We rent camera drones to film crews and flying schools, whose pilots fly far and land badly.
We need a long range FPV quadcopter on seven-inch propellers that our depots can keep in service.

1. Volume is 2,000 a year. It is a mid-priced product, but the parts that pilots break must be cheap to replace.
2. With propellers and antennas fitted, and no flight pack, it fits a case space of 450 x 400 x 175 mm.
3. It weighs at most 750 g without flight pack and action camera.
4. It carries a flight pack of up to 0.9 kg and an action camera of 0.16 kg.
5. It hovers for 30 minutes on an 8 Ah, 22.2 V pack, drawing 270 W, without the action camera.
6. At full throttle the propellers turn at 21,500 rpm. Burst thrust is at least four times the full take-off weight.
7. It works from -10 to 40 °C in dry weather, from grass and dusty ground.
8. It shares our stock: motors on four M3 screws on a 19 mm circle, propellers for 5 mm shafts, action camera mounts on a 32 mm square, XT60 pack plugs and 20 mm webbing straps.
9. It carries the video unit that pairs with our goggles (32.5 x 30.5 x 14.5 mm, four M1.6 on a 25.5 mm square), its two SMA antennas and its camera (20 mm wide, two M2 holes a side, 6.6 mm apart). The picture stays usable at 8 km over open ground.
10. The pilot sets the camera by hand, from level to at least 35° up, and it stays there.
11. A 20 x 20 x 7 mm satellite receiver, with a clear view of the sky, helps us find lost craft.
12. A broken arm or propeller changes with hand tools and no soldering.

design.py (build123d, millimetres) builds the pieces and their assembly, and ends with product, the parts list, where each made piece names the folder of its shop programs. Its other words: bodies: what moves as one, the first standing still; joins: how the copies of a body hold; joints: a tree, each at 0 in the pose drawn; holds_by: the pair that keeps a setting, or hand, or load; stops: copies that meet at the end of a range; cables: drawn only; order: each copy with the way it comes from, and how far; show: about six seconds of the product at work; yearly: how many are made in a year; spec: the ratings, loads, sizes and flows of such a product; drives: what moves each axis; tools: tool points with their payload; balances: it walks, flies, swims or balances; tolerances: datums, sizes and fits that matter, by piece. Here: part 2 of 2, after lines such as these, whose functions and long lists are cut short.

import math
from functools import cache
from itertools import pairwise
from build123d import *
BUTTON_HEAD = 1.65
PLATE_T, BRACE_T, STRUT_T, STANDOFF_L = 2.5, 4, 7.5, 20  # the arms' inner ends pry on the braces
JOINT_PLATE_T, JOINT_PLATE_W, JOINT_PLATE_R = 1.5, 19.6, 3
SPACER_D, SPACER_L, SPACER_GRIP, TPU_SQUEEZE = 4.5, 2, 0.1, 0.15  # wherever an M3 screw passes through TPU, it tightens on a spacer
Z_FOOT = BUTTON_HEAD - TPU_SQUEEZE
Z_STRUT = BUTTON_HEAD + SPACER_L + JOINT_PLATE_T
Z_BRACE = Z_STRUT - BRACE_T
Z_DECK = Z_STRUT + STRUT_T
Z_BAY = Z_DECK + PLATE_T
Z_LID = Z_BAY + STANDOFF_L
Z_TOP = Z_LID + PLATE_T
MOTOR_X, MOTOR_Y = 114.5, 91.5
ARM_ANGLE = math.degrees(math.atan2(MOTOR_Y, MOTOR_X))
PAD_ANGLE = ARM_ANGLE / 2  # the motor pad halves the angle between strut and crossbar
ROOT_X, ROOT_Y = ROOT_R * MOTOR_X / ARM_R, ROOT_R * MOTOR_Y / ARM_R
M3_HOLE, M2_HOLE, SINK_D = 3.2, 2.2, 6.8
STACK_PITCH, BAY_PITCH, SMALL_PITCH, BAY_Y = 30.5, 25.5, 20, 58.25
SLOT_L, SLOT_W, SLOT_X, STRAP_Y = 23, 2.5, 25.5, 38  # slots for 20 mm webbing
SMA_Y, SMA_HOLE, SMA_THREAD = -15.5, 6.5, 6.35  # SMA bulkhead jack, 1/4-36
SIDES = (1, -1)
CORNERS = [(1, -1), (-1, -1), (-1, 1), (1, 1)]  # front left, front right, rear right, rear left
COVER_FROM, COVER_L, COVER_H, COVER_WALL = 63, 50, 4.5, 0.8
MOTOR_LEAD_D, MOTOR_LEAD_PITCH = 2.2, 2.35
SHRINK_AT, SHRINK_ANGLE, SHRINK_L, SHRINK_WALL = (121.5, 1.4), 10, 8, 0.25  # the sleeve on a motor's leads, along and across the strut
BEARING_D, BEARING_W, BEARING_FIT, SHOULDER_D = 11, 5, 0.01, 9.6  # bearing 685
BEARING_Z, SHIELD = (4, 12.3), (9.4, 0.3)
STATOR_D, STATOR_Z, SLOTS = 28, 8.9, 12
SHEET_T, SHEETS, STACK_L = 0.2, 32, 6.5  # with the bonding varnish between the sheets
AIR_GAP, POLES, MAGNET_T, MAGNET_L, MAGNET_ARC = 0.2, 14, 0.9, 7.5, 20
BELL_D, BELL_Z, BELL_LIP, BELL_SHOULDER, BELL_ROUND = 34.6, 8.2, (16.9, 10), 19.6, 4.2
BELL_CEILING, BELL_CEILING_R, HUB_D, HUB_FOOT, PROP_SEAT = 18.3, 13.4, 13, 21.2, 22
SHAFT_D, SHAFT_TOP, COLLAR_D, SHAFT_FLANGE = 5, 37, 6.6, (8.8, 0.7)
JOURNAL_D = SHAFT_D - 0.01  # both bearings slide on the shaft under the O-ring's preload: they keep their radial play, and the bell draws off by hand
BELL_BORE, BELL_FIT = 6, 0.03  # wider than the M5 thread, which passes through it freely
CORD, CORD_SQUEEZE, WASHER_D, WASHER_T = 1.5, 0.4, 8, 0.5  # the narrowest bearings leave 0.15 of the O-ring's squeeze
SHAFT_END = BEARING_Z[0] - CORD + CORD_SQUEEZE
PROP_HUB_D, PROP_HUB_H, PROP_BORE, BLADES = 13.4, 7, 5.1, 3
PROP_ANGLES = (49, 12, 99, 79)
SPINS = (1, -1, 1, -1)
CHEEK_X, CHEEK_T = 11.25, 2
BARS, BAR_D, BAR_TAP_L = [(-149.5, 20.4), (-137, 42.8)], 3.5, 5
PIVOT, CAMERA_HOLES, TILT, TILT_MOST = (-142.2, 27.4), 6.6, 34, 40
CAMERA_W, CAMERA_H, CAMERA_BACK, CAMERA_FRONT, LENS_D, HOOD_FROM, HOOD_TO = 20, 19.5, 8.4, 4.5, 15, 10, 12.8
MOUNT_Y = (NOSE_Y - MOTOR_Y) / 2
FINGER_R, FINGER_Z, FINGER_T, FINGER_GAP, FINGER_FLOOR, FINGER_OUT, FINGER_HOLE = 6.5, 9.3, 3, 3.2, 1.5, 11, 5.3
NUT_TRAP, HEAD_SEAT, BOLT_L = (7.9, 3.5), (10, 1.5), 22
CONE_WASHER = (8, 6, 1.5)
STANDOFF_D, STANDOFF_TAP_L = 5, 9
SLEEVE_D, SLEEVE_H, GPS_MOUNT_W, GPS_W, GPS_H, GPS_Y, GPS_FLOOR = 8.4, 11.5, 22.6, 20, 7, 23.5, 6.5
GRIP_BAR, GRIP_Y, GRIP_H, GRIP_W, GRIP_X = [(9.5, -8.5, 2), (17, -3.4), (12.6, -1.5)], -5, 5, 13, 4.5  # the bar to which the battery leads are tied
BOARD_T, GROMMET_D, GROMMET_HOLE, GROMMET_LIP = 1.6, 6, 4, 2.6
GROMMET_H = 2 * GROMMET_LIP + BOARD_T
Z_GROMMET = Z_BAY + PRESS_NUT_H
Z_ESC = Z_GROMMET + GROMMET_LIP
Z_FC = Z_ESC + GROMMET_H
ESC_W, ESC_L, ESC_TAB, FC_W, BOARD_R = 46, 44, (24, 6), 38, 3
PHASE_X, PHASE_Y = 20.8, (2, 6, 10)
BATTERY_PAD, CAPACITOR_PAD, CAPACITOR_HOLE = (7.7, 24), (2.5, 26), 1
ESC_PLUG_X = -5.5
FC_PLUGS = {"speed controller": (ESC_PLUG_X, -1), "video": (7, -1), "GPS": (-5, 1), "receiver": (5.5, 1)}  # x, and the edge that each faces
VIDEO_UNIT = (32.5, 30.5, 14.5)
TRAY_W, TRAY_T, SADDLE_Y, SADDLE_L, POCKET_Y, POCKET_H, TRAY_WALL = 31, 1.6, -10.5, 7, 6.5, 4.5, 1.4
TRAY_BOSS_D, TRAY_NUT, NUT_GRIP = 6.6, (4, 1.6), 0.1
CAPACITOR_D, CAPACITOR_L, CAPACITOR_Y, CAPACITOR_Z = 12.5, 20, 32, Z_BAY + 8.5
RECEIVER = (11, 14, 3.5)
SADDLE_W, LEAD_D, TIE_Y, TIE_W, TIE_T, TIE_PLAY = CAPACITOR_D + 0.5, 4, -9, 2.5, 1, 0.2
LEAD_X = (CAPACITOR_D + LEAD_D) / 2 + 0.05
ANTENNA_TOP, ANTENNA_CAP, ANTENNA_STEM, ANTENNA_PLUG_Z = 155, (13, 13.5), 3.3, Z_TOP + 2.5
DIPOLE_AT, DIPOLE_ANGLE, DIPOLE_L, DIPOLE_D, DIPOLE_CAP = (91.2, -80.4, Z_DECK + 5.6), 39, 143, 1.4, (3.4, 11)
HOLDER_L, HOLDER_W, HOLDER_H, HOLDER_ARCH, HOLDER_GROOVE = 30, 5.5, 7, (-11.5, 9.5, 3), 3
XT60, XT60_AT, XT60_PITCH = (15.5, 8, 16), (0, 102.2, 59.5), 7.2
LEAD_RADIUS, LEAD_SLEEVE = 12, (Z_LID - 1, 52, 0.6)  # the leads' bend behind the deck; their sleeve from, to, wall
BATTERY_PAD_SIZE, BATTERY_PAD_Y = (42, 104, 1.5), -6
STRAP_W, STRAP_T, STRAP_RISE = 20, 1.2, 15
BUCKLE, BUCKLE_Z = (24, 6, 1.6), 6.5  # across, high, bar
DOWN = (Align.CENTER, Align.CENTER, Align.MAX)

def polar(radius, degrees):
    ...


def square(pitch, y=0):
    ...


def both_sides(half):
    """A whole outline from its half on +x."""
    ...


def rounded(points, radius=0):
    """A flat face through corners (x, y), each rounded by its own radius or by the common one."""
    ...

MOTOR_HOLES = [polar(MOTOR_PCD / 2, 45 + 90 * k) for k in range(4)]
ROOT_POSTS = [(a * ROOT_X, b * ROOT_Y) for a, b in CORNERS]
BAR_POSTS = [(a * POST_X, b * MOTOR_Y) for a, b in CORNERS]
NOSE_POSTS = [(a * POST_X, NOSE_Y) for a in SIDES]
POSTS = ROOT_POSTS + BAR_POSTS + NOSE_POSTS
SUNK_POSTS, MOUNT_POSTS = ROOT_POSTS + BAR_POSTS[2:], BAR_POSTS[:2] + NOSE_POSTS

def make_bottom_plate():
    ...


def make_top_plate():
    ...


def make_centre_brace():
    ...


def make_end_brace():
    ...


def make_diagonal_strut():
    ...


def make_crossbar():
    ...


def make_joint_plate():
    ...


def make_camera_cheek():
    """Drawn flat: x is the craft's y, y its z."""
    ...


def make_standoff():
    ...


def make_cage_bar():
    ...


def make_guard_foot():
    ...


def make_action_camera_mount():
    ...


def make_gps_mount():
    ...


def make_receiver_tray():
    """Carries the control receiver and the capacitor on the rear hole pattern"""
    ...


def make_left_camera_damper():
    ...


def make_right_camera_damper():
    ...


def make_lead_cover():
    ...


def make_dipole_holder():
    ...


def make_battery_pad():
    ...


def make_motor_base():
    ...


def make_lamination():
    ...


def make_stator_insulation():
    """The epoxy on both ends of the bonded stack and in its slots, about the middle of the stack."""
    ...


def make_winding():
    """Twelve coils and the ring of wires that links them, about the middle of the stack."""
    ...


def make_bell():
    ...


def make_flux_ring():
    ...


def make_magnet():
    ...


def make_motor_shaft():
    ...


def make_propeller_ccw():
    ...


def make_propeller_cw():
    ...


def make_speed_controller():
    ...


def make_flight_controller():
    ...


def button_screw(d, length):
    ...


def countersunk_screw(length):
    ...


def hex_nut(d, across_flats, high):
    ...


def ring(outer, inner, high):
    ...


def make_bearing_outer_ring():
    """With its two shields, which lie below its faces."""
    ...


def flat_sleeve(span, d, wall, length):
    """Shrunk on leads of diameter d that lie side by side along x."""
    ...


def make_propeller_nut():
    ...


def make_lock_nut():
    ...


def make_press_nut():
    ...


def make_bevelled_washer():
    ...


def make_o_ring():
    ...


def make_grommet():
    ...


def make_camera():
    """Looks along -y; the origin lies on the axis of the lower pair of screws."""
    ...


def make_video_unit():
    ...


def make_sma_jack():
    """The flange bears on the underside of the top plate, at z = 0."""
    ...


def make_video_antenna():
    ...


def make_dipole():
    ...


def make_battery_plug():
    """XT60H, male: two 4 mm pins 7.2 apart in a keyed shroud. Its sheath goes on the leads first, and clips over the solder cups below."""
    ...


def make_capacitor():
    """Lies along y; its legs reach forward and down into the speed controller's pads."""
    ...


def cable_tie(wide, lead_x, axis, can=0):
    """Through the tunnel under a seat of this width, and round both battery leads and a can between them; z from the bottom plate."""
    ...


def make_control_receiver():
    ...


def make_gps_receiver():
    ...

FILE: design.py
def make_battery_strap():
    """A closed loop through two slots of the top plate, with the overlap of its tail; z from the plate's underside."""
    def loop(grow):
        x = SLOT_X - STRAP_T / 2 + grow
        return Plane.XZ * rounded(both_sides([(x, -grow, 0.2 + grow), (x, STRAP_RISE - 6 + grow * 0.8, 6 + grow), (0, STRAP_RISE + 4 + grow * 1.08, 45 + grow)][::-1]))

    with BuildPart() as strap:
        extrude(loop(2 * STRAP_T), STRAP_W / 2, both=True)
        with Locations((0, 0, STRAP_RISE - 4)):
            Box(70, STRAP_W, 30, align=DOWN, mode=Mode.SUBTRACT)
        extrude(loop(STRAP_T), STRAP_W / 2, both=True)
        extrude(loop(0), STRAP_W / 2, both=True, mode=Mode.SUBTRACT)
        across, high, bar = BUCKLE
        with BuildSketch(Plane.YZ.offset(SLOT_X).shift_origin((SLOT_X, 0, BUCKLE_Z))):
            RectangleRounded(across, high, bar)
            Rectangle(across - 2 * bar, high - 2 * bar, mode=Mode.SUBTRACT)
        extrude(amount=bar + STRAP_T / 2)
    return strap.part


# ======================================================================== places
FLIP = Rot(180, 0, 0)


def heading(a, b, angle):
    """The direction, on the corner (a, b), that leads outward at that angle from the x axis."""
    return math.degrees(math.atan2(b * math.sin(math.radians(angle)), a * math.cos(math.radians(angle))))


def pad(k, z=0):
    a, b = CORNERS[k]
    return Location((a * MOTOR_X, b * MOTOR_Y, z), (0, 0, heading(a, b, PAD_ANGLE)))


def truss(k):
    """One strut and one crossbar serve all corners: at two of them they lie upside down."""
    a, b = CORNERS[k]
    return pad(k, Z_STRUT) if a * b < 0 else pad(k, Z_DECK) * FLIP


def rotor(k, z=0):
    a, b = CORNERS[k]
    return Location((a * MOTOR_X, b * MOTOR_Y, Z_DECK + z), (0, 0, PROP_ANGLES[k]))


def shrink_sleeve(k):
    """The middle of the sleeve on a motor's leads; z runs outward along them."""
    (a, b), p = CORNERS[k], Vector(*SHRINK_AT).rotate(Axis.Z, ARM_ANGLE)
    return Location((a * p.X, b * p.Y, Z_DECK + SHRINK_WALL + MOTOR_LEAD_D / 2), (0, 0, heading(a, b, ARM_ANGLE + SHRINK_ANGLE))) * Plane.YZ.location


def side_view(x):
    return Plane.YZ.offset(x).location


def from_outside(side, y, z):
    return Location((side * (CHEEK_X + CHEEK_T), y, z), (0, side * 90, 0))


ARMS = range(4)
STATOR_MID = STATOR_Z + STACK_L / 2
UPPER_SCREW = (PIVOT[0] + polar(CAMERA_HOLES, 90 - TILT)[0], PIVOT[1] + polar(CAMERA_HOLES, 90 - TILT)[1])
JACKS = [(side * ROOT_X, SMA_Y) for side in SIDES]
Z_WASHER = Z_TOP + SPACER_L
Z_GRIP = Z_BAY + GRIP_H + LEAD_D / 2
BOLT_AXIS = Location((0, MOUNT_Y, Z_TOP + FINGER_Z)) * Plane.YZ.location

if __name__ == "__main__":
    strut, crossbar, joint_plate, foot, cover = make_diagonal_strut(), make_crossbar(), make_joint_plate(), make_guard_foot(), make_lead_cover()
    end_brace, cheek, standoff, cage_bar = make_end_brace(), make_camera_cheek(), make_standoff(), make_cage_bar()
    base, lamination, winding, bell, flux_ring = make_motor_base(), make_lamination(), make_winding(), make_bell(), make_flux_ring()
    magnet, shaft, ccw, cw, prop_nut, o_ring = make_magnet(), make_motor_shaft(), make_propeller_ccw(), make_propeller_cw(), make_propeller_nut(), make_o_ring()
    outer_ring, inner_ring, shaft_washer = make_bearing_outer_ring(), ring(6.9, SHAFT_D, BEARING_W), ring(WASHER_D, M3_HOLE, WASHER_T)
    insulation, spacer, shrink = make_stator_insulation(), ring(SPACER_D, M3_HOLE, SPACER_L), flat_sleeve(2 * MOTOR_LEAD_PITCH, MOTOR_LEAD_D, SHRINK_WALL, SHRINK_L)
    m3x5, m3x8, m3x14, m3x22, m2x6, m16x6 = button_screw(3, 5), button_screw(3, 8), button_screw(3, 14), button_screw(3, 22), button_screw(2, 6), button_screw(1.6, 6)
    sunk_8, sunk_20, press_nut, lock_nut, m2_nut, sma_nut = countersunk_screw(8), countersunk_screw(20), make_press_nut(), make_lock_nut(), hex_nut(2, *TRAY_NUT), hex_nut(SMA_THREAD, 8, 1.8)
    washer, grommet, jack, antenna, strap = make_bevelled_washer(), make_grommet(), make_sma_jack(), make_video_antenna(), make_battery_strap()
    assembly = Compound(children=[
        Location((0, 0, Z_DECK)) * make_bottom_plate(),  # Bottom plate-1
        Location((0, 0, Z_LID)) * make_top_plate(),  # Top plate-1
        Location((0, 0, Z_STRUT)) * FLIP * make_centre_brace(),  # Centre brace-1
        *[Location((0, end * MOTOR_Y, Z_STRUT)) * FLIP * end_brace for end in (-1, 1)],  # End brace
        *[truss(k) * strut for k in ARMS],  # Diagonal strut
        *[truss(k) * crossbar for k in ARMS],  # Crossbar
        *[pad(k, Z_STRUT - JOINT_PLATE_T) * joint_plate for k in ARMS],  # Joint plate
        *[pad(k, Z_FOOT) * foot for k in ARMS],  # Guard foot
        *[pad(k, BUTTON_HEAD) * Pos(*p) * spacer for k in ARMS for p in MOTOR_HOLES],  # Foot spacer
        *[shrink_sleeve(k) * Pos(0, 0, -SHRINK_L / 2) * shrink for k in ARMS],  # Motor lead sleeve
        *[Rot(0, 0, heading(a, b, ARM_ANGLE)) * Pos(COVER_FROM, 0, Z_DECK) * cover for a, b in CORNERS],  # Lead cover
        *[Location((*p, Z_BAY)) * standoff for p in POSTS],  # Standoff
        *[Location((*p, Z_BRACE)) * FLIP * sunk_20 for p in ROOT_POSTS + BAR_POSTS],  # Brace screw
        *[Location((*p, Z_DECK)) * FLIP * m3x8 for p in NOSE_POSTS],  # Nose screw
        *[Location((*p, Z_TOP)) * sunk_8 for p in SUNK_POSTS],  # Top screw
        *[pad(k, BUTTON_HEAD) * Pos(*p) * FLIP * m3x14 for k in ARMS for p in MOTOR_HOLES],  # Motor screw
        *[pad(k, Z_DECK) * base for k in ARMS],  # Motor base
        *[pad(k, Z_DECK + STATOR_Z + n * STACK_L / SHEETS) * lamination for k in ARMS for n in range(SHEETS)],  # Stator lamination
        *[pad(k, Z_DECK + STATOR_MID) * insulation for k in ARMS],  # Stator insulation
        *[pad(k, Z_DECK + STATOR_MID) * winding for k in ARMS],  # Stator winding
        *[pad(k, Z_DECK + z) * outer_ring for k in ARMS for z in BEARING_Z],  # Bearing outer ring
        *[rotor(k, z) * inner_ring for k in ARMS for z in BEARING_Z],  # Bearing inner ring
        *[rotor(k) * bell for k in ARMS],  # Rotor bell
        *[rotor(k, BELL_Z) * flux_ring for k in ARMS],  # Rotor flux ring
        *[rotor(k, STATOR_MID) * Rot(0, 0, n * 360 / POLES - MAGNET_ARC / 2) * magnet for k in ARMS for n in range(POLES)],  # Magnet
        *[rotor(k) * shaft for k in ARMS],  # Motor shaft
        *[rotor(k, (SHAFT_END + BEARING_Z[0]) / 2) * o_ring for k in ARMS],  # Preload O-ring
        *[rotor(k, SHAFT_END - WASHER_T) * shaft_washer for k in ARMS],  # Shaft washer
        *[rotor(k, SHAFT_END - WASHER_T) * FLIP * m3x5 for k in ARMS],  # Shaft screw
        *[rotor(k, PROP_SEAT) * ccw for k in ARMS if SPINS[k] > 0],  # Propeller CCW
        *[rotor(k, PROP_SEAT) * cw for k in ARMS if SPINS[k] < 0],  # Propeller CW
        *[rotor(k, PROP_SEAT + PROP_HUB_H) * prop_nut for k in ARMS],  # Propeller nut
        *[side_view(x) * cheek for x in (CHEEK_X, -CHEEK_X - CHEEK_T)],  # Camera cheek
        *[side_view(-CHEEK_X) * Pos(*p) * cage_bar for p in BARS],  # Cage bar
        *[from_outside(side, *p) * m2x6 for side in SIDES for p in BARS],  # Cage screw
        side_view(CHEEK_X) * make_left_camera_damper(),  # Left camera damper-1
        side_view(-CHEEK_X) * make_right_camera_damper(),  # Right camera damper-1
        Location((0, *PIVOT), (-TILT, 0, 0)) * make_camera(),  # Camera-1
        *[from_outside(side, *p) * m2x6 for side in SIDES for p in (PIVOT, UPPER_SCREW)],  # Camera screw
        Location((0, MOUNT_Y, Z_TOP)) * make_action_camera_mount(),  # Action camera mount-1
        *[Location((*p, Z_TOP)) * spacer for p in MOUNT_POSTS],  # Mount spacer
        BOLT_AXIS * Pos(0, 0, FINGER_OUT - HEAD_SEAT[1]) * button_screw(5, BOLT_L),  # Action camera bolt-1
        BOLT_AXIS * Pos(0, 0, NUT_TRAP[1] - FINGER_OUT) * FLIP * hex_nut(5, 8, 4.7),  # Action camera nut-1
        *[Location((*p, Z_WASHER)) * washer for p in MOUNT_POSTS],  # Bevelled washer
        *[Location((*p, Z_WASHER + CONE_WASHER[2])) * m3x14 for p in MOUNT_POSTS],  # Mount screw
        *[Location((*p, Z_BAY)) * press_nut for p in square(STACK_PITCH)],  # Press nut
        *[Location((*p, Z_DECK)) * FLIP * m3x22 for p in square(STACK_PITCH)],  # Stack screw
        *[Location((*p, Z_GROMMET + n * GROMMET_H)) * grommet for n in range(2) for p in square(STACK_PITCH)],  # Grommet
        *[Location((*p, Z_GROMMET + 2 * GROMMET_H)) * lock_nut for p in square(STACK_PITCH)],  # Stack nut
        Location((0, 0, Z_ESC)) * make_speed_controller(),  # Speed controller-1
        Location((0, 0, Z_FC)) * make_flight_controller(),  # Flight controller-1
        Location((0, -BAY_Y, Z_BAY)) * make_video_unit(),  # Video unit-1
        Location((0, BAY_Y, Z_BAY)) * make_receiver_tray(),  # Receiver tray-1
        *[Location((*p, Z_DECK)) * FLIP * m16x6 for p in square(BAY_PITCH, -BAY_Y)],  # Video unit screw
        *[Location((*p, Z_DECK)) * FLIP * m2x6 for p in square(BAY_PITCH, BAY_Y)],  # Bay screw
        *[Location((*p, Z_BAY + TRAY_T)) * m2_nut for p in square(BAY_PITCH, BAY_Y)],  # Tray nut
        Location((0, BAY_Y + POCKET_Y, Z_BAY + TRAY_T)) * make_control_receiver(),  # Control receiver-1
        Location((0, CAPACITOR_Y, CAPACITOR_Z)) * make_capacitor(),  # Capacitor-1
        Location((0, BAY_Y + TIE_Y, Z_BAY)) * cable_tie(SADDLE_W, LEAD_X, CAPACITOR_Z - Z_BAY, CAPACITOR_D),  # Cable tie-1
        Location((0, MOTOR_Y + GRIP_Y, Z_BAY)) * cable_tie(GRIP_W, GRIP_X, Z_GRIP - Z_BAY),  # Lead tie-1
        Location((*XT60_AT[:2], LEAD_SLEEVE[0])) * flat_sleeve(XT60_PITCH, LEAD_D, LEAD_SLEEVE[2], LEAD_SLEEVE[1] - LEAD_SLEEVE[0]),  # Battery lead sleeve-1
        Location((0, MOTOR_Y, Z_BAY)) * make_gps_mount(),  # GPS mount-1
        Location((0, MOTOR_Y + GPS_Y, Z_BAY + GPS_FLOOR)) * make_gps_receiver(),  # GPS receiver-1
        Location(XT60_AT) * make_battery_plug(),  # Battery plug-1
        *[Location((*p, Z_LID)) * jack for p in JACKS],  # SMA jack
        *[Location((*p, Z_TOP)) * sma_nut for p in JACKS],  # SMA nut
        *[Location((*p, ANTENNA_PLUG_Z)) * antenna for p in JACKS],  # Video antenna
        Location((*DIPOLE_AT[:2], Z_DECK), (0, 0, DIPOLE_ANGLE)) * make_dipole_holder(),  # Dipole holder-1
        Location(DIPOLE_AT, (0, 0, DIPOLE_ANGLE)) * make_dipole(),  # Dipole antenna-1
        Location((0, 0, Z_TOP)) * make_battery_pad(),  # Battery pad-1
        *[Location((0, end * STRAP_Y, Z_LID)) * strap for end in (-1, 1)],  # Battery strap
    ])


# ======================================================================== wiring
# Supply rails
#   VBAT   flight pack 6S through the XT60, 22.2 V (25.2 full); 12 A in hover, 42 A a motor at full throttle; two 12 AWG leads, 1000 uF across the pads;
#          a 33 V clamp on each board guards transistors of 40 V and converters of 36 V and more
#   3.3 V  converter on the speed controller, 0.2 A: its four control chips and the current amplifier
#   9 V    converter on the flight controller, 2 A over two contacts: video unit, and through it the camera
#   5 V    converter on the flight controller, 1 A: both receivers, and the 3.3 V regulator of processor, inertial sensor, barometer and log memory
# Motors: one bridge of the speed controller each, by three 18 AWG leads. They have no brake and no encoder: the bridge brakes, and comparators find where the back-EMF crosses a star point.
# Speed controller to flight controller: ten wires (VBAT and ground twice, current, telemetry, four commands).
# Video unit: seven wires from the flight controller, a coaxial bundle to the camera, two pigtails to the SMA jacks.
# GPS receiver and control receiver: four wires each; a coaxial lead from the control receiver to the dipole.
# There is no stop button and no fuse on the craft: the transmitter disarms it, and pulling the plug isolates it.
# The flight controller reads the pack's voltage and current, and takes the throttle back to the plug's 60 A after a burst of 5 s, and allows the next burst only after a set pause; at 200 A the bridges switch off by themselves.
# The speed controller lies open at both sides. Bridges and shunts lose 7 W at 4 x 19 A, and 32 W hot at 4 x 42 A: a burst warms the board by 12 K.
def cable(d, finish, *points):
    """Points are (x, y, z), or ((x, y, z), direction); a last point may name another body."""
    through = []
    for point in points:
        body, point = (point[0], point[1:]) if isinstance(point[0], str) else ("frame", point)
        parts = point if isinstance(point[0], (tuple, list)) else [point]
        through.append([body, *[[round(v, 2) for v in part] for part in parts]])
    return {"d": d, "finish": finish, "through": through}


LEAD_BEND, LEAD_SHIFT = 7, 1.8  # the motor leads' curve behind the standoff at the strut's root


def motor_lead(k, n):
    """n: -1, 0 or 1, across the strut; 1 is the lead on the side of the crossbar."""
    (a, b), d, pitch = CORNERS[k], MOTOR_LEAD_D, MOTOR_LEAD_PITCH
    low, across = Z_DECK + d / 2 + 0.1, n * pitch

    def along(s, v, z):
        p = Vector(s, v).rotate(Axis.Z, ARM_ANGLE)
        return a * p.X, b * p.Y, z

    def way(degrees, dz=0):
        x, y = polar(1, degrees)
        return -a * x, -b * y, dz

    def in_sleeve(end):
        p = Vector(*SHRINK_AT) + Vector(end * SHRINK_L / 2, across).rotate(Axis.Z, SHRINK_ANGLE)
        return along(p.X, p.Y, Z_DECK + SHRINK_WALL + d / 2), way(ARM_ANGLE + SHRINK_ANGLE)

    def round_post(degrees, z):
        x, y = polar(LEAD_BEND + pitch + across, degrees)
        return (a * (ROOT_X + LEAD_SHIFT + x), b * (ROOT_Y - LEAD_SHIFT + y), z), way(degrees - 90, 0.2)

    start = Vector(-9.9, across).rotate(Axis.Z, PAD_ANGLE)
    return cable(d, "black rubber", ((a * (MOTOR_X + start.X), b * (MOTOR_Y + start.Y), Z_DECK + 5.45), way(PAD_ANGLE, -0.9)), in_sleeve(1), in_sleeve(-1),
                 (along(COVER_FROM + COVER_L, across, low), way(ARM_ANGLE)), (along(COVER_FROM, across, low), way(ARM_ANGLE)),
                 round_post(105, Z_BAY + 2.6), round_post(165, Z_BAY + 4.4),
                 ((a * (PHASE_X + 0.6), b * PHASE_Y[n + 1], Z_ESC + BOARD_T + d / 2), way(40 + 15 * n, -0.1)))


def battery_lead(side):
    """Tied to the tray and again to the GPS mount, which takes the plug's pull; it rises in its sleeve 3 mm behind the deck."""
    x, d, (_, plug_y, plug_z) = side * (BATTERY_PAD[0] + 1), LEAD_D, XT60_AT
    back = [(x, BATTERY_PAD[1] - 1, Z_ESC + BOARD_T + d / 2), (side * LEAD_X, BAY_Y + TIE_Y, CAPACITOR_Z), *[(side * GRIP_X, y, Z_GRIP) for y in (MOTOR_Y + GRIP_BAR[0][1], plug_y - LEAD_RADIUS)]]
    up = [(side * XT60_PITCH / 2, plug_y, z) for z in (Z_GRIP + LEAD_RADIUS, plug_z - 4)]
    return cable(d, "red rubber" if side > 0 else "black rubber", *[(p, (0, 1, 0)) for p in back], *[(p, (0, 0, 1)) for p in up])


WIRE_D, PLUG_Z = 0.7, 1.5
WIRE_COLOURS = ["red rubber", "black rubber", "yellow rubber", "white rubber"]


def harness(count, *stations):
    """Wires side by side at the 1 mm pitch of their plugs, from pin 1 on."""
    edge, contacts = stations[0][1][1], 2 if count > 4 else 1  # for each pole of the supply
    return [cable(WIRE_D, WIRE_COLOURS[min(n // contacts, 3)], *[((x + edge * ((count - 1) / 2 - n), y, z), way) for (x, y, z), way in stations]) for n in range(count)]


def fc_plug(name):
    x, edge = FC_PLUGS[name]
    return (x, edge * (FC_W / 2 - 0.5), Z_FC + BOARD_T + PLUG_Z), (0, edge, 0)


VIDEO_BACK, VIDEO_FRONT = -BAY_Y + VIDEO_UNIT[1] / 2, -BAY_Y - VIDEO_UNIT[1] / 2
RECEIVER_FRONT, RECEIVER_Z = BAY_Y + POCKET_Y - RECEIVER[1] / 2, Z_BAY + TRAY_T + RECEIVER[2]
CAMERA_TAIL = Vector(0, CAMERA_BACK, CAMERA_HOLES / 2 + 4).rotate(Axis.X, -TILT) + Vector(0, *PIVOT)
CABLES = [
    *[motor_lead(k, n) for k in ARMS for n in (-1, 0, 1)],
    *[battery_lead(side) for side in SIDES],
    *harness(10, fc_plug("speed controller"), ((ESC_PLUG_X, -26.5, Z_FC - 0.3), (0, 0, -1)), ((ESC_PLUG_X, 0.5 - ESC_L / 2, Z_ESC + BOARD_T + PLUG_Z), (0, 1, 0))),
    *harness(7, fc_plug("video"), ((6, VIDEO_BACK, Z_BAY + 9), (0, -1, 0))),
    *harness(4, fc_plug("GPS"), ((-3, 48, Z_LID - 2.8), (0, 1, 0)), ((-1, 68, Z_BAY + 11), (0, 1, -0.3)), ((0, MOTOR_Y + GRIP_Y, Z_GRIP), (0, 1, 0)), ((0, MOTOR_Y + GPS_Y - GPS_W / 2, Z_BAY + GPS_FLOOR + 1.5), (0, 1, 0))),
    *harness(4, fc_plug("receiver"), ((3.5, 40, Z_LID - 2.8), (0, 1, 0)), ((3.2, 52, Z_LID - 3), (0, 1, -0.15)), ((2.7, RECEIVER_FRONT + 2, RECEIVER_Z), (0, 0.2, -1))),
    *[cable(0.9, "black rubber", ((x, VIDEO_FRONT, Z_BAY + 7), (0, -1, 0)), ((x, -100, Z_BAY + 3), (0, -1, 0)), ((x, -118, Z_BAY + 7), (0, -1, 0.3)),
            ("camera", (x, CAMERA_TAIL.Y, CAMERA_TAIL.Z), (0, *polar(1, 180 - TILT)))) for x in (-1.5, -0.5, 0.5, 1.5)],
    *[cable(1.2, "black rubber", ((side * 13, VIDEO_BACK, Z_BAY + 11), (side * 0.3, 1, 0.1)), ((side * 20.5, -29, Z_LID - 7.5), (side * 0.6, 1, -0.1)), ((side * 29, -18.5, Z_LID - 10), (side, 0.7, -0.1)),
            ((side * ROOT_X, SMA_Y, Z_LID - 6), (0, 0, 1))) for side in SIDES],
    # The dipole's lead is taped down along the bottom plate, below the USB socket, and along the crossbar.
    cable(1.1, "black rubber", ((2, RECEIVER_FRONT + 11, RECEIVER_Z + 0.55), (1, -0.1, 0)), ((13, 65, RECEIVER_Z - 0.5), (1, -1, -0.35)), ((17.8, 52, Z_BAY + 0.7), (0.1, -1, 0)),
          *[((x, y, Z_BAY + 0.7), (0, -1, 0)) for x, y in ((20, 20), (20, -20), (17.5, -48), (17.5, -72))], ((23, -85, Z_BAY + 0.7), (0.8, -1, 0)), ((34, -MOTOR_Y, Z_DECK + 0.7), (1, 0, 0)), ((66, -MOTOR_Y, Z_DECK + 0.7), (1, 0, 0)),
          ((81, -81, Z_TOP - 16), (0.6, 0.6, 0.4)), ((DIPOLE_AT[0], DIPOLE_AT[1], DIPOLE_AT[2] + HOLDER_GROOVE / 2), (0.6, -0.2, -0.8))),
]


# ======================================================================== product
def copies(name, count, first=1):
    return [f"{name}-{n}" for n in range(first, first + count)]


def of_arm(name, k, count=1):
    return copies(name, count, k * count + 1)


def put(names, way=None, travel=30, **more):
    return {"put": [names] if isinstance(names, str) else names, **({"from": list(way), "travel": travel} if way else {}), **more}


def made(folder, material, finish):
    return {"folder": folder, "material": material, "finish": finish}


def thread(male, d, pitch, start, end):
    return {"male": male, "d": d, "pitch": pitch, "from": list(start), "to": list(end)}


ABOVE, BELOW = (0, 0, 1), (0, 0, -1)
ROTORS = ["front left rotor", "front right rotor", "rear right rotor", "rear left rotor"]
PROPELLERS = ["Propeller CCW-1", "Propeller CW-1", "Propeller CCW-2", "Propeller CW-2"]
ROTOR_PIECES = {"Rotor bell": 1, "Rotor flux ring": 1, "Magnet": POLES, "Motor shaft": 1, "Bearing inner ring": 2, "Preload O-ring": 1, "Shaft washer": 1, "Shaft screw": 1, "Propeller nut": 1}
CARBON, TPU, BLACK_STEEL = ("phenolic laminate", "#3c3c3e plastic"), ("TPU", "#3a3a3b plastic"), "blackened steel"
M2_BUTTON = {"bought": "button head socket screw M2x6, with a thread lock patch", "material": "steel", "finish": BLACK_STEEL, "grams": 0.2, "threads": [thread(True, 2, 0.4, (0, 0, 0), (0, 0, -6))]}
SPACER = {"bought": "unthreaded spacer for M3, 4.5 x 2, aluminium", "material": "aluminium", "finish": "#48484a anodised aluminium", "grams": 0.04}
CABLE_TIE = {"bought": "cable tie 2.5 x 100", "material": "PA6", "finish": "black plastic", "grams": 0.25}
SMA_PITCH = 25.4 / 36


def motor_steps(k):
    """The sheets are stacked on a mandrel with a flat and bonded hot; the stack is coated, wound, and bonded on the base. The finished bell is balanced with putty to G2.5.
    Both bearings are pressed into the bare base by their outer rings; the shaft slides into them by hand."""
    one = lambda name: of_arm(name, k)
    (lower, upper), (lower_in, upper_in), (first, *sheets) = of_arm("Bearing outer ring", k, 2), of_arm("Bearing inner ring", k, 2), of_arm("Stator lamination", k, SHEETS)
    return [{"group": f"bell {k + 1}", "steps": [put(one("Rotor bell")), put(one("Motor shaft"), BELOW, 30), put(one("Rotor flux ring"), BELOW, 25), put(of_arm("Magnet", k, POLES), BELOW, 25)]},
            {"group": f"stator {k + 1}", "steps": [put(first), *[put(sheet, ABOVE, 5) for sheet in sheets], put(one("Stator insulation"), in_place="poured"), put(one("Stator winding"), in_place="wound")]},
            {"group": f"motor {k + 1}", "steps": [put(one("Motor base")), put([lower, lower_in], BELOW, 12), put([upper, upper_in], ABOVE, 10), put(f"@stator {k + 1}", ABOVE, 15),
                                                  put(f"@bell {k + 1}", ABOVE, 25), put(one("Preload O-ring"), BELOW, 10), put(one("Shaft washer"), BELOW, 10), put(one("Shaft screw"), BELOW, 12)]},
            {"group": f"foot {k + 1}", "steps": [put(one("Guard foot")), put(of_arm("Foot spacer", k, 4), ABOVE, 15), put(one("Joint plate"), ABOVE, 15)]}]


def corner_steps(k):
    return [put(f"@motor {k + 1}", ABOVE), put(f"@foot {k + 1}", BELOW, 15), put(of_arm("Motor screw", k, 4), BELOW, 20), put(of_arm("Motor lead sleeve", k), ABOVE, 10)]


def both_ways(names):
    half = len(names) // 2
    return [put(names[:half], (1, 0, 0), 12), put(names[half:], (-1, 0, 0), 12)]


product = {
    "name": "7-inch long range FPV quadcopter",
    "yearly": 2000,
    "pieces": {
        "Bottom plate": made("bottom_plate", *CARBON),
        "Top plate": made("top_plate", *CARBON),
        "Centre brace": made("centre_brace", *CARBON),
        "End brace": made("end_brace", *CARBON),
        "Diagonal strut": made("diagonal_strut", *CARBON),
        "Crossbar": made("crossbar", *CARBON),
        "Joint plate": made("joint_plate", *CARBON),
        "Camera cheek": made("camera_cheek", *CARBON),
        "Guard foot": made("guard_foot", *TPU),
        "Action camera mount": made("action_camera_mount", *TPU),
        "GPS mount": made("gps_mount", *TPU),
        "Receiver tray": made("receiver_tray", *TPU),
        "Left camera damper": made("left_camera_damper", "silicone", "#2e2e30 rubber"),
        "Right camera damper": made("right_camera_damper", "silicone", "#2e2e30 rubber"),
        "Lead cover": made("lead_cover", "PC", "clear"),
        "Dipole holder": made("dipole_holder", "PA12", "#303032 plastic"),
        "Battery pad": made("battery_pad", "rubber", "black rubber"),
        "Standoff": {**made("standoff", "aluminium 6061-T6", "#48484a anodised aluminium"),
                     "threads": [thread(False, 3, 0.5, (0, 0, z), (0, 0, z + STANDOFF_TAP_L)) for z in (0, STANDOFF_L - STANDOFF_TAP_L)]},
        "Cage bar": made("cage_bar", "aluminium 6061-T6", "#48484a anodised aluminium"),
        "Motor base": made("motor_base", "aluminium 7075-T6", "#404042 anodised aluminium"),
        "Rotor bell": made("bell", "aluminium 7075-T6", "#58585a anodised aluminium"),
        "Rotor flux ring": made("flux_ring", "mild steel S235", "nickel steel"),
        "Motor shaft": made("motor_shaft", "stainless steel 420", "stainless steel"),
        "Stator lamination": made("lamination", "electrical steel M270-35A", "steel"),
        "Propeller CCW": made("propeller_ccw", "PC", "#626264 plastic"),
        "Propeller CW": made("propeller_cw", "PC", "#626264 plastic"),
        "Speed controller": made("speed_controller", "FR4", "green plastic"),
        "Flight controller": made("flight_controller", "FR4", "green plastic"),
        "Stator insulation": {"bought": "epoxy insulating resin, class F, fused on the stack as a powder", "material": "resin", "finish": "#1d5a22 paint", "grams": 0.35},
        "Stator winding": {"bought": "enamelled copper wire, brushless motor winding 2806.5, 12 coils in delta, 1300 KV, 22.2 V 42 A", "material": "copper", "finish": "copper", "grams": 9},
        "Magnet": {"bought": "arc magnet N52H, 7.5 x 5.1 x 0.9", "material": "neodymium", "finish": "nickel steel", "grams": 0.25},
        "Bearing outer ring": {"bought": "BEARING 685"},
        "Bearing inner ring": {"bought": "BEARING 685"},
        "Preload O-ring": {"bought": "ORING 5x1.5"},
        "Shaft washer": {"bought": "washer 3.2 x 8 x 0.5, brass", "material": "brass", "finish": "brass", "grams": 0.18},
        "Shaft screw": {"bought": "ISO7380 M3x5"},  # set with weak thread lock
        "Propeller nut": {"bought": "flanged nylon-insert lock nut M5, aluminium", "material": "aluminium", "finish": "#58585a anodised aluminium", "grams": 0.7, "threads": [thread(False, 5, 0.8, (0, 0, 0), (0, 0, 6))]},
        # The frame's M3 screws are set with medium thread lock; that also holds the stack screws, whose heads the centre brace covers.
        "Motor screw": {"bought": "ISO7380 M3x14", "finish": "stainless steel"},
        "Mount screw": {"bought": "ISO7380 M3x14", "finish": "stainless steel"},
        "Nose screw": {"bought": "ISO7380 M3x8", "finish": "stainless steel"},
        "Stack screw": {"bought": "ISO7380 M3x22", "finish": "stainless steel"},
        "Brace screw": {"bought": "ISO10642 M3x20", "finish": "stainless steel"},
        "Top screw": {"bought": "ISO10642 M3x8", "finish": "stainless steel"},
        "Cage screw": M2_BUTTON,
        "Camera screw": M2_BUTTON,
        "Bay screw": M2_BUTTON,
        "Video unit screw": {**M2_BUTTON, "bought": "button head socket screw M1.6x6, with a thread lock patch", "grams": 0.13, "threads": [thread(True, 1.6, 0.35, (0, 0, 0), (0, 0, -6))]},
        "Action camera bolt": {"bought": "ISO7380 M5x22", "finish": "stainless steel"},  # a thumbscrew would reach into the propellers
        "Action camera nut": {"bought": "ISO4032 M5", "finish": "stainless steel"},
        "Foot spacer": SPACER,
        "Mount spacer": SPACER,
        "Cable tie": CABLE_TIE,
        "Lead tie": CABLE_TIE,
        "Motor lead sleeve": {"bought": "heat-shrink sleeve 6.4, 8 long", "material": "PVC", "finish": "black rubber", "grams": 0.05},
        "Battery lead sleeve": {"bought": "heat-shrink sleeve 12.7, heavy wall, 18 long", "material": "PVC", "finish": "black rubber", "grams": 0.4},
        "Tray nut": {"bought": "ISO4032 M2"},
        "Press nut": {"bought": "CLINCH M3"},
        "Stack nut": {"bought": "ISO10511 M3"},
        "Bevelled washer": {"bought": "bevelled washer M3, 8 x 1.5, aluminium", "material": "aluminium", "finish": "aluminium", "grams": 0.14},
        "Grommet": {"bought": "silicone damping grommet M3 for 4 mm holes", "material": "silicone", "finish": "black rubber", "grams": 0.13},
        "Camera": {"bought": "DJI O3 camera module, 155 degrees, with coaxial lead", "material": "aluminium", "finish": "#2c2c2e plastic", "grams": 8.3,
                   "threads": [thread(False, 2, 0.4, (side * CAMERA_W / 2, 0, z), (side * (CAMERA_W / 2 - 3.5), 0, z)) for side in SIDES for z in (0, CAMERA_HOLES)]},

        "Video unit": {"bought": "DJI O3 air unit, video transmitter 5.8 GHz, 7.4 to 26.4 V", "material": "aluminium", "finish": "#4a4a4c paint", "grams": 28,
                       "threads": [thread(False, 1.6, 0.35, (*p, 0), (*p, 4.5)) for p in square(BAY_PITCH)]},
        "Control receiver": {"bought": "radio control receiver 868/915 MHz, 5 V, in shrink sleeve", "material": "FR4", "finish": "black plastic", "grams": 1},
        "GPS receiver": {"bought": "GPS and Galileo receiver 20 x 20 with patch antenna, 5 V", "material": "FR4", "finish": "black plastic", "grams": 7},
        "Capacitor": {"bought": "electrolytic capacitor 1000 uF 35 V, low ESR, 12.5 x 20", "material": "aluminium", "finish": "black plastic", "grams": 4},
        "Battery plug": {"bought": "XT60H plug, male, 60 A, with insulating sheath", "material": "PA6", "finish": "#e2a23a plastic", "grams": 4.5},
        "SMA jack": {"bought": "SMA bulkhead jack with U.FL pigtail", "material": "brass", "finish": "brass", "grams": 2.5, "threads": [thread(True, SMA_THREAD, SMA_PITCH, (0, 0, 9.5), (0, 0, 0))]},
        "SMA nut": {"bought": "SMA panel nut 1/4-36", "material": "brass", "finish": "brass", "grams": 0.35, "threads": [thread(False, SMA_THREAD, SMA_PITCH, (0, 0, 0), (0, 0, 1.8))]},
        "Video antenna": {"bought": "5.8 GHz circularly polarised antenna, SMA, 115 long", "material": "ABS", "finish": "#303032 plastic", "grams": 7,
                          "threads": [thread(False, SMA_THREAD, SMA_PITCH, (0, 0, 0), (0, 0, 4.5))]},
        "Dipole antenna": {"bought": "868/915 MHz T dipole antenna with coaxial lead", "material": "PVC", "finish": "#202022 plastic", "grams": 3.4},
        "Battery strap": {"bought": "hook-and-loop battery strap 20 x 300, with buckle", "material": "fabric", "finish": "black fabric", "grams": 7},
    },
    "bodies": {
        "frame": ["Bottom plate-1"],
        **{ROTORS[k]: [PROPELLERS[k], *[copy for name, count in ROTOR_PIECES.items() for copy in of_arm(name, k, count)]] for k in ARMS},
        "camera": ["Camera-1", *copies("Camera screw", 4)],
    },
    "joins": [
        *[[sheet, f"Motor base-{k + 1}", "glue"] for k in ARMS for sheet in of_arm("Stator lamination", k, SHEETS)],
        *[[*pair, "glue"] for k in ARMS for pair in pairwise(of_arm("Stator lamination", k, SHEETS))],
        *[[f"Stator insulation-{k + 1}", of_arm("Stator lamination", k, SHEETS)[0], "glue"] for k in ARMS],
        *[[f"Stator winding-{k + 1}", f"Stator insulation-{k + 1}", "tie"] for k in ARMS],
        *[[bearing, f"Motor base-{k + 1}", "press"] for k in ARMS for bearing in of_arm("Bearing outer ring", k, 2)],  # to the shoulder, with retaining compound for a hot motor
        *[[f"Motor shaft-{k + 1}", f"Rotor bell-{k + 1}", "press"] for k in ARMS],  # up to its flange, with retaining compound; the fit alone holds 2 N m
        *[[f"Rotor flux ring-{k + 1}", f"Rotor bell-{k + 1}", "glue"] for k in ARMS],
        *[[magnet, f"Rotor flux ring-{k + 1}", "glue"] for k in ARMS for magnet in of_arm("Magnet", k, POLES)],
        *[[f"Lead cover-{k + 1}", f"Diagonal strut-{k + 1}", "glue"] for k in ARMS],  # double-sided tape; the leads draw out from under it
        *[[nut, "Bottom plate-1", "press"] for nut in copies("Press nut", 4)],
        *[[strap, "Top plate-1", "tie"] for strap in copies("Battery strap", 2)],  # looped through two slots and closed by hook and loop
        *[[spacer, f"Guard foot-{k + 1}", "press"] for k in ARMS for spacer in of_arm("Foot spacer", k, 4)],
        *[[held, "Action camera mount-1", "press"] for held in (*copies("Mount spacer", 4), "Action camera nut-1")],
        *[[nut, "Receiver tray-1", "press"] for nut in copies("Tray nut", 4)],
        ["Cable tie-1", "Receiver tray-1", "tie"],
        ["Lead tie-1", "GPS mount-1", "tie"],
        ["Battery pad-1", "Top plate-1", "glue"],
        ["Dipole holder-1", "Crossbar-1", "glue"],
        ["Dipole antenna-1", "Dipole holder-1", "glue"],
        ["Capacitor-1", "Speed controller-1", "solder"],
        ["Control receiver-1", "Receiver tray-1", "glue"],  # double-sided tape
        ["GPS receiver-1", "GPS mount-1", "glue"],  # double-sided tape
        *[["GPS mount-1", post, "press"] for post in copies("Standoff", 2, 7)],
    ],
    "joints": [
        *[{"name": ROTORS[k], "type": "hinge", "on": "frame", "moves": ROTORS[k], "at": [a * MOTOR_X, b * MOTOR_Y, Z_DECK + STATOR_MID], "axis": [0, 0, SPINS[k]]} for k, (a, b) in enumerate(CORNERS)],
        {"name": "camera tilt", "type": "hinge", "on": "frame", "moves": "camera", "at": [0, *PIVOT], "axis": [-1, 0, 0], "range": [-TILT, TILT_MOST - TILT], "holds_by": ["Left camera damper-1", "Camera-1"]},
    ],
    "stops": [{"joint": "camera tilt", "at": angle, "between": ["Camera screw-2", "Camera cheek-1"]} for angle in (-TILT, TILT_MOST - TILT)],
    # 7.3 mN m/A: 19 A lasting (an estimate, 29 W in the copper), 42 A at full throttle; 21,500 rpm and 24 N of thrust under the propeller
    "drives": [{"joint": ROTORS[k], "by": [f"Stator winding-{k + 1}", f"Rotor flux ring-{k + 1}"], "rated": 0.14, "peak": 0.3, "speed": 21500 * 6, "brake": False} for k in ARMS],
    "tools": [{"on": "Battery pad-1", "at": [0, 0, Z_TOP + BATTERY_PAD_SIZE[2]], "payload_kg": 0.9}, {"on": "Action camera mount-1", "at": [0, MOUNT_Y, Z_TOP + FINGER_Z], "payload_kg": 0.16}],
    "balances": True,
    "tolerances": {"Motor base": {"features": [*[{"at": [0, 0, z + BEARING_W / 2], "d": BEARING_D - BEARING_FIT, "size": "JS6"} for z in BEARING_Z],
                                               *[{"at": [(SHOULDER_D + BEARING_D) / 4, 0, z], "place": 0.02} for z in (BEARING_Z[0] + BEARING_W, BEARING_Z[1])]]},
                   "Motor shaft": {"features": [*[{"at": [JOURNAL_D / 2, 0, z + BEARING_W / 2], "size": "h5"} for z in BEARING_Z],
                                                {"at": [(BELL_BORE + BELL_FIT) / 2, 0, BELL_CEILING + 1], "size": "h5"},
                                                {"at": [SHAFT_D / 2 + 0.5, 0, BEARING_Z[1] + BEARING_W], "place": 0.02}, {"at": [SHAFT_D / 2 - 0.6, 0, SHAFT_END], "place": 0.02}]},
                   "Rotor bell": {"features": [{"at": [0, 0, BELL_CEILING + 1], "d": BELL_BORE, "size": "H7"}]}},
    "cables": CABLES,
    "order": [
        *[step for k in ARMS for step in motor_steps(k)],
        {"group": "cage", "steps": [put("Camera cheek-2"), put("Right camera damper-1", (1, 0, 0), 10), put(copies("Cage bar", 2), (1, 0, 0), 10), put("Camera-1", (1, 0, 0), 30),
                                    put("Left camera damper-1", (1, 0, 0), 10), put("Camera cheek-1", (1, 0, 0), 10), *both_ways(copies("Cage screw", 4)), *both_ways(copies("Camera screw", 4))]},
        # The grommets are squeezed through the boards' holes
        {"group": "speed controller", "steps": [put("Speed controller-1"), put(copies("Grommet", 4), in_place="threaded"), put("Capacitor-1", ABOVE, 15)]},
        {"group": "flight controller", "steps": [put("Flight controller-1"), put(copies("Grommet", 4, 5), in_place="threaded")]},
        {"group": "deck", "steps": [put("Top plate-1"), put(copies("SMA jack", 2), BELOW, 15), put(copies("SMA nut", 2), ABOVE, 12), put("Battery pad-1", ABOVE, 10), put(copies("Battery strap", 2), in_place="threaded")]},
        {"group": "tray", "steps": [put("Receiver tray-1"), put(copies("Tray nut", 4), ABOVE, 10)]},
        {"group": "floor", "steps": [put("Bottom plate-1"), put(copies("Press nut", 4), ABOVE, 10), put(copies("Stack screw", 4), BELOW, 25), put("Video unit-1", ABOVE), put(copies("Video unit screw", 4), BELOW, 10),
                                     put("@tray", ABOVE), put(copies("Bay screw", 4), BELOW, 10), put(copies("Nose screw", 2), BELOW, 10), put(copies("Standoff", 2, 9), ABOVE, 10)]},
        {"group": "action camera mount", "steps": [put("Action camera mount-1"), put(copies("Mount spacer", 4), ABOVE, 10), put("Action camera nut-1", (-1, 0, 0), 10), put("Action camera bolt-1", (1, 0, 0))]},
        # The braces lie on the bench with their screws standing up through them, as dowels for all that follows; each standoff is then run down on its screw.
        *[{"group": f"end brace {n + 1}", "steps": [put(f"End brace-{n + 1}"), put(copies("Brace screw", 2, 5 + 2 * n), BELOW, 25), put(copies("Crossbar", 2, 1 + 2 * n), ABOVE, 25)]} for n in range(2)],
        put("Centre brace-1"),
        put(copies("Brace screw", 4), BELOW, 25),
        put(copies("Diagonal strut", 4), ABOVE, 25),
        *[put(f"@end brace {n + 1}", ABOVE, 15) for n in range(2)],
        put("@floor", ABOVE, 15),
        put(copies("Standoff", 8), ABOVE, 15),
        *[step for k in ARMS for step in corner_steps(k)],
        put(["Control receiver-1", "GPS mount-1"], ABOVE),
        put("GPS receiver-1", ABOVE, 15),
        put("@speed controller", ABOVE),
        put("Battery lead sleeve-1", ABOVE),
        put("Battery plug-1", ABOVE),
        put(["Cable tie-1", "Lead tie-1"], in_place="tied"),
        put(copies("Lead cover", 4), ABOVE, 10),
        put("@flight controller", ABOVE),
        put(copies("Stack nut", 4), ABOVE, 10),
        put("Dipole holder-1", ABOVE),
        put("Dipole antenna-1", ABOVE, 15),
        put("@cage", ABOVE),
        put("@deck", ABOVE),
        put("@action camera mount", ABOVE),
        put(copies("Bevelled washer", 4), ABOVE, 10),
        put([*copies("Top screw", 6), *copies("Mount screw", 4)], ABOVE, 20),
        put(copies("Video antenna", 2), ABOVE, 10),
        put(PROPELLERS, ABOVE, 20),
        put(copies("Propeller nut", 4), ABOVE, 15),
    ],
    "show": [
        {"move": {"camera tilt": -TILT}, "seconds": 0.8},
        {"move": {"camera tilt": 0}, "seconds": 0.8},
        {"move": {name: 360 for name in ROTORS}, "seconds": 1.4},
        {"move": {name: 2520 for name in ROTORS}, "seconds": 3, "steady": True},
    ],
    # grams: without the pack; watts and hours: hovering on 8 Ah
    "spec": {"grams": 661, "volts": 22.2, "watts": 270, "run_hours": 0.5, "celsius": [-10, 40], "rpm": 21500, "mates": [["Motor base-1", "PCD 19"], ["Top plate-1", "holes 32"]]},
}
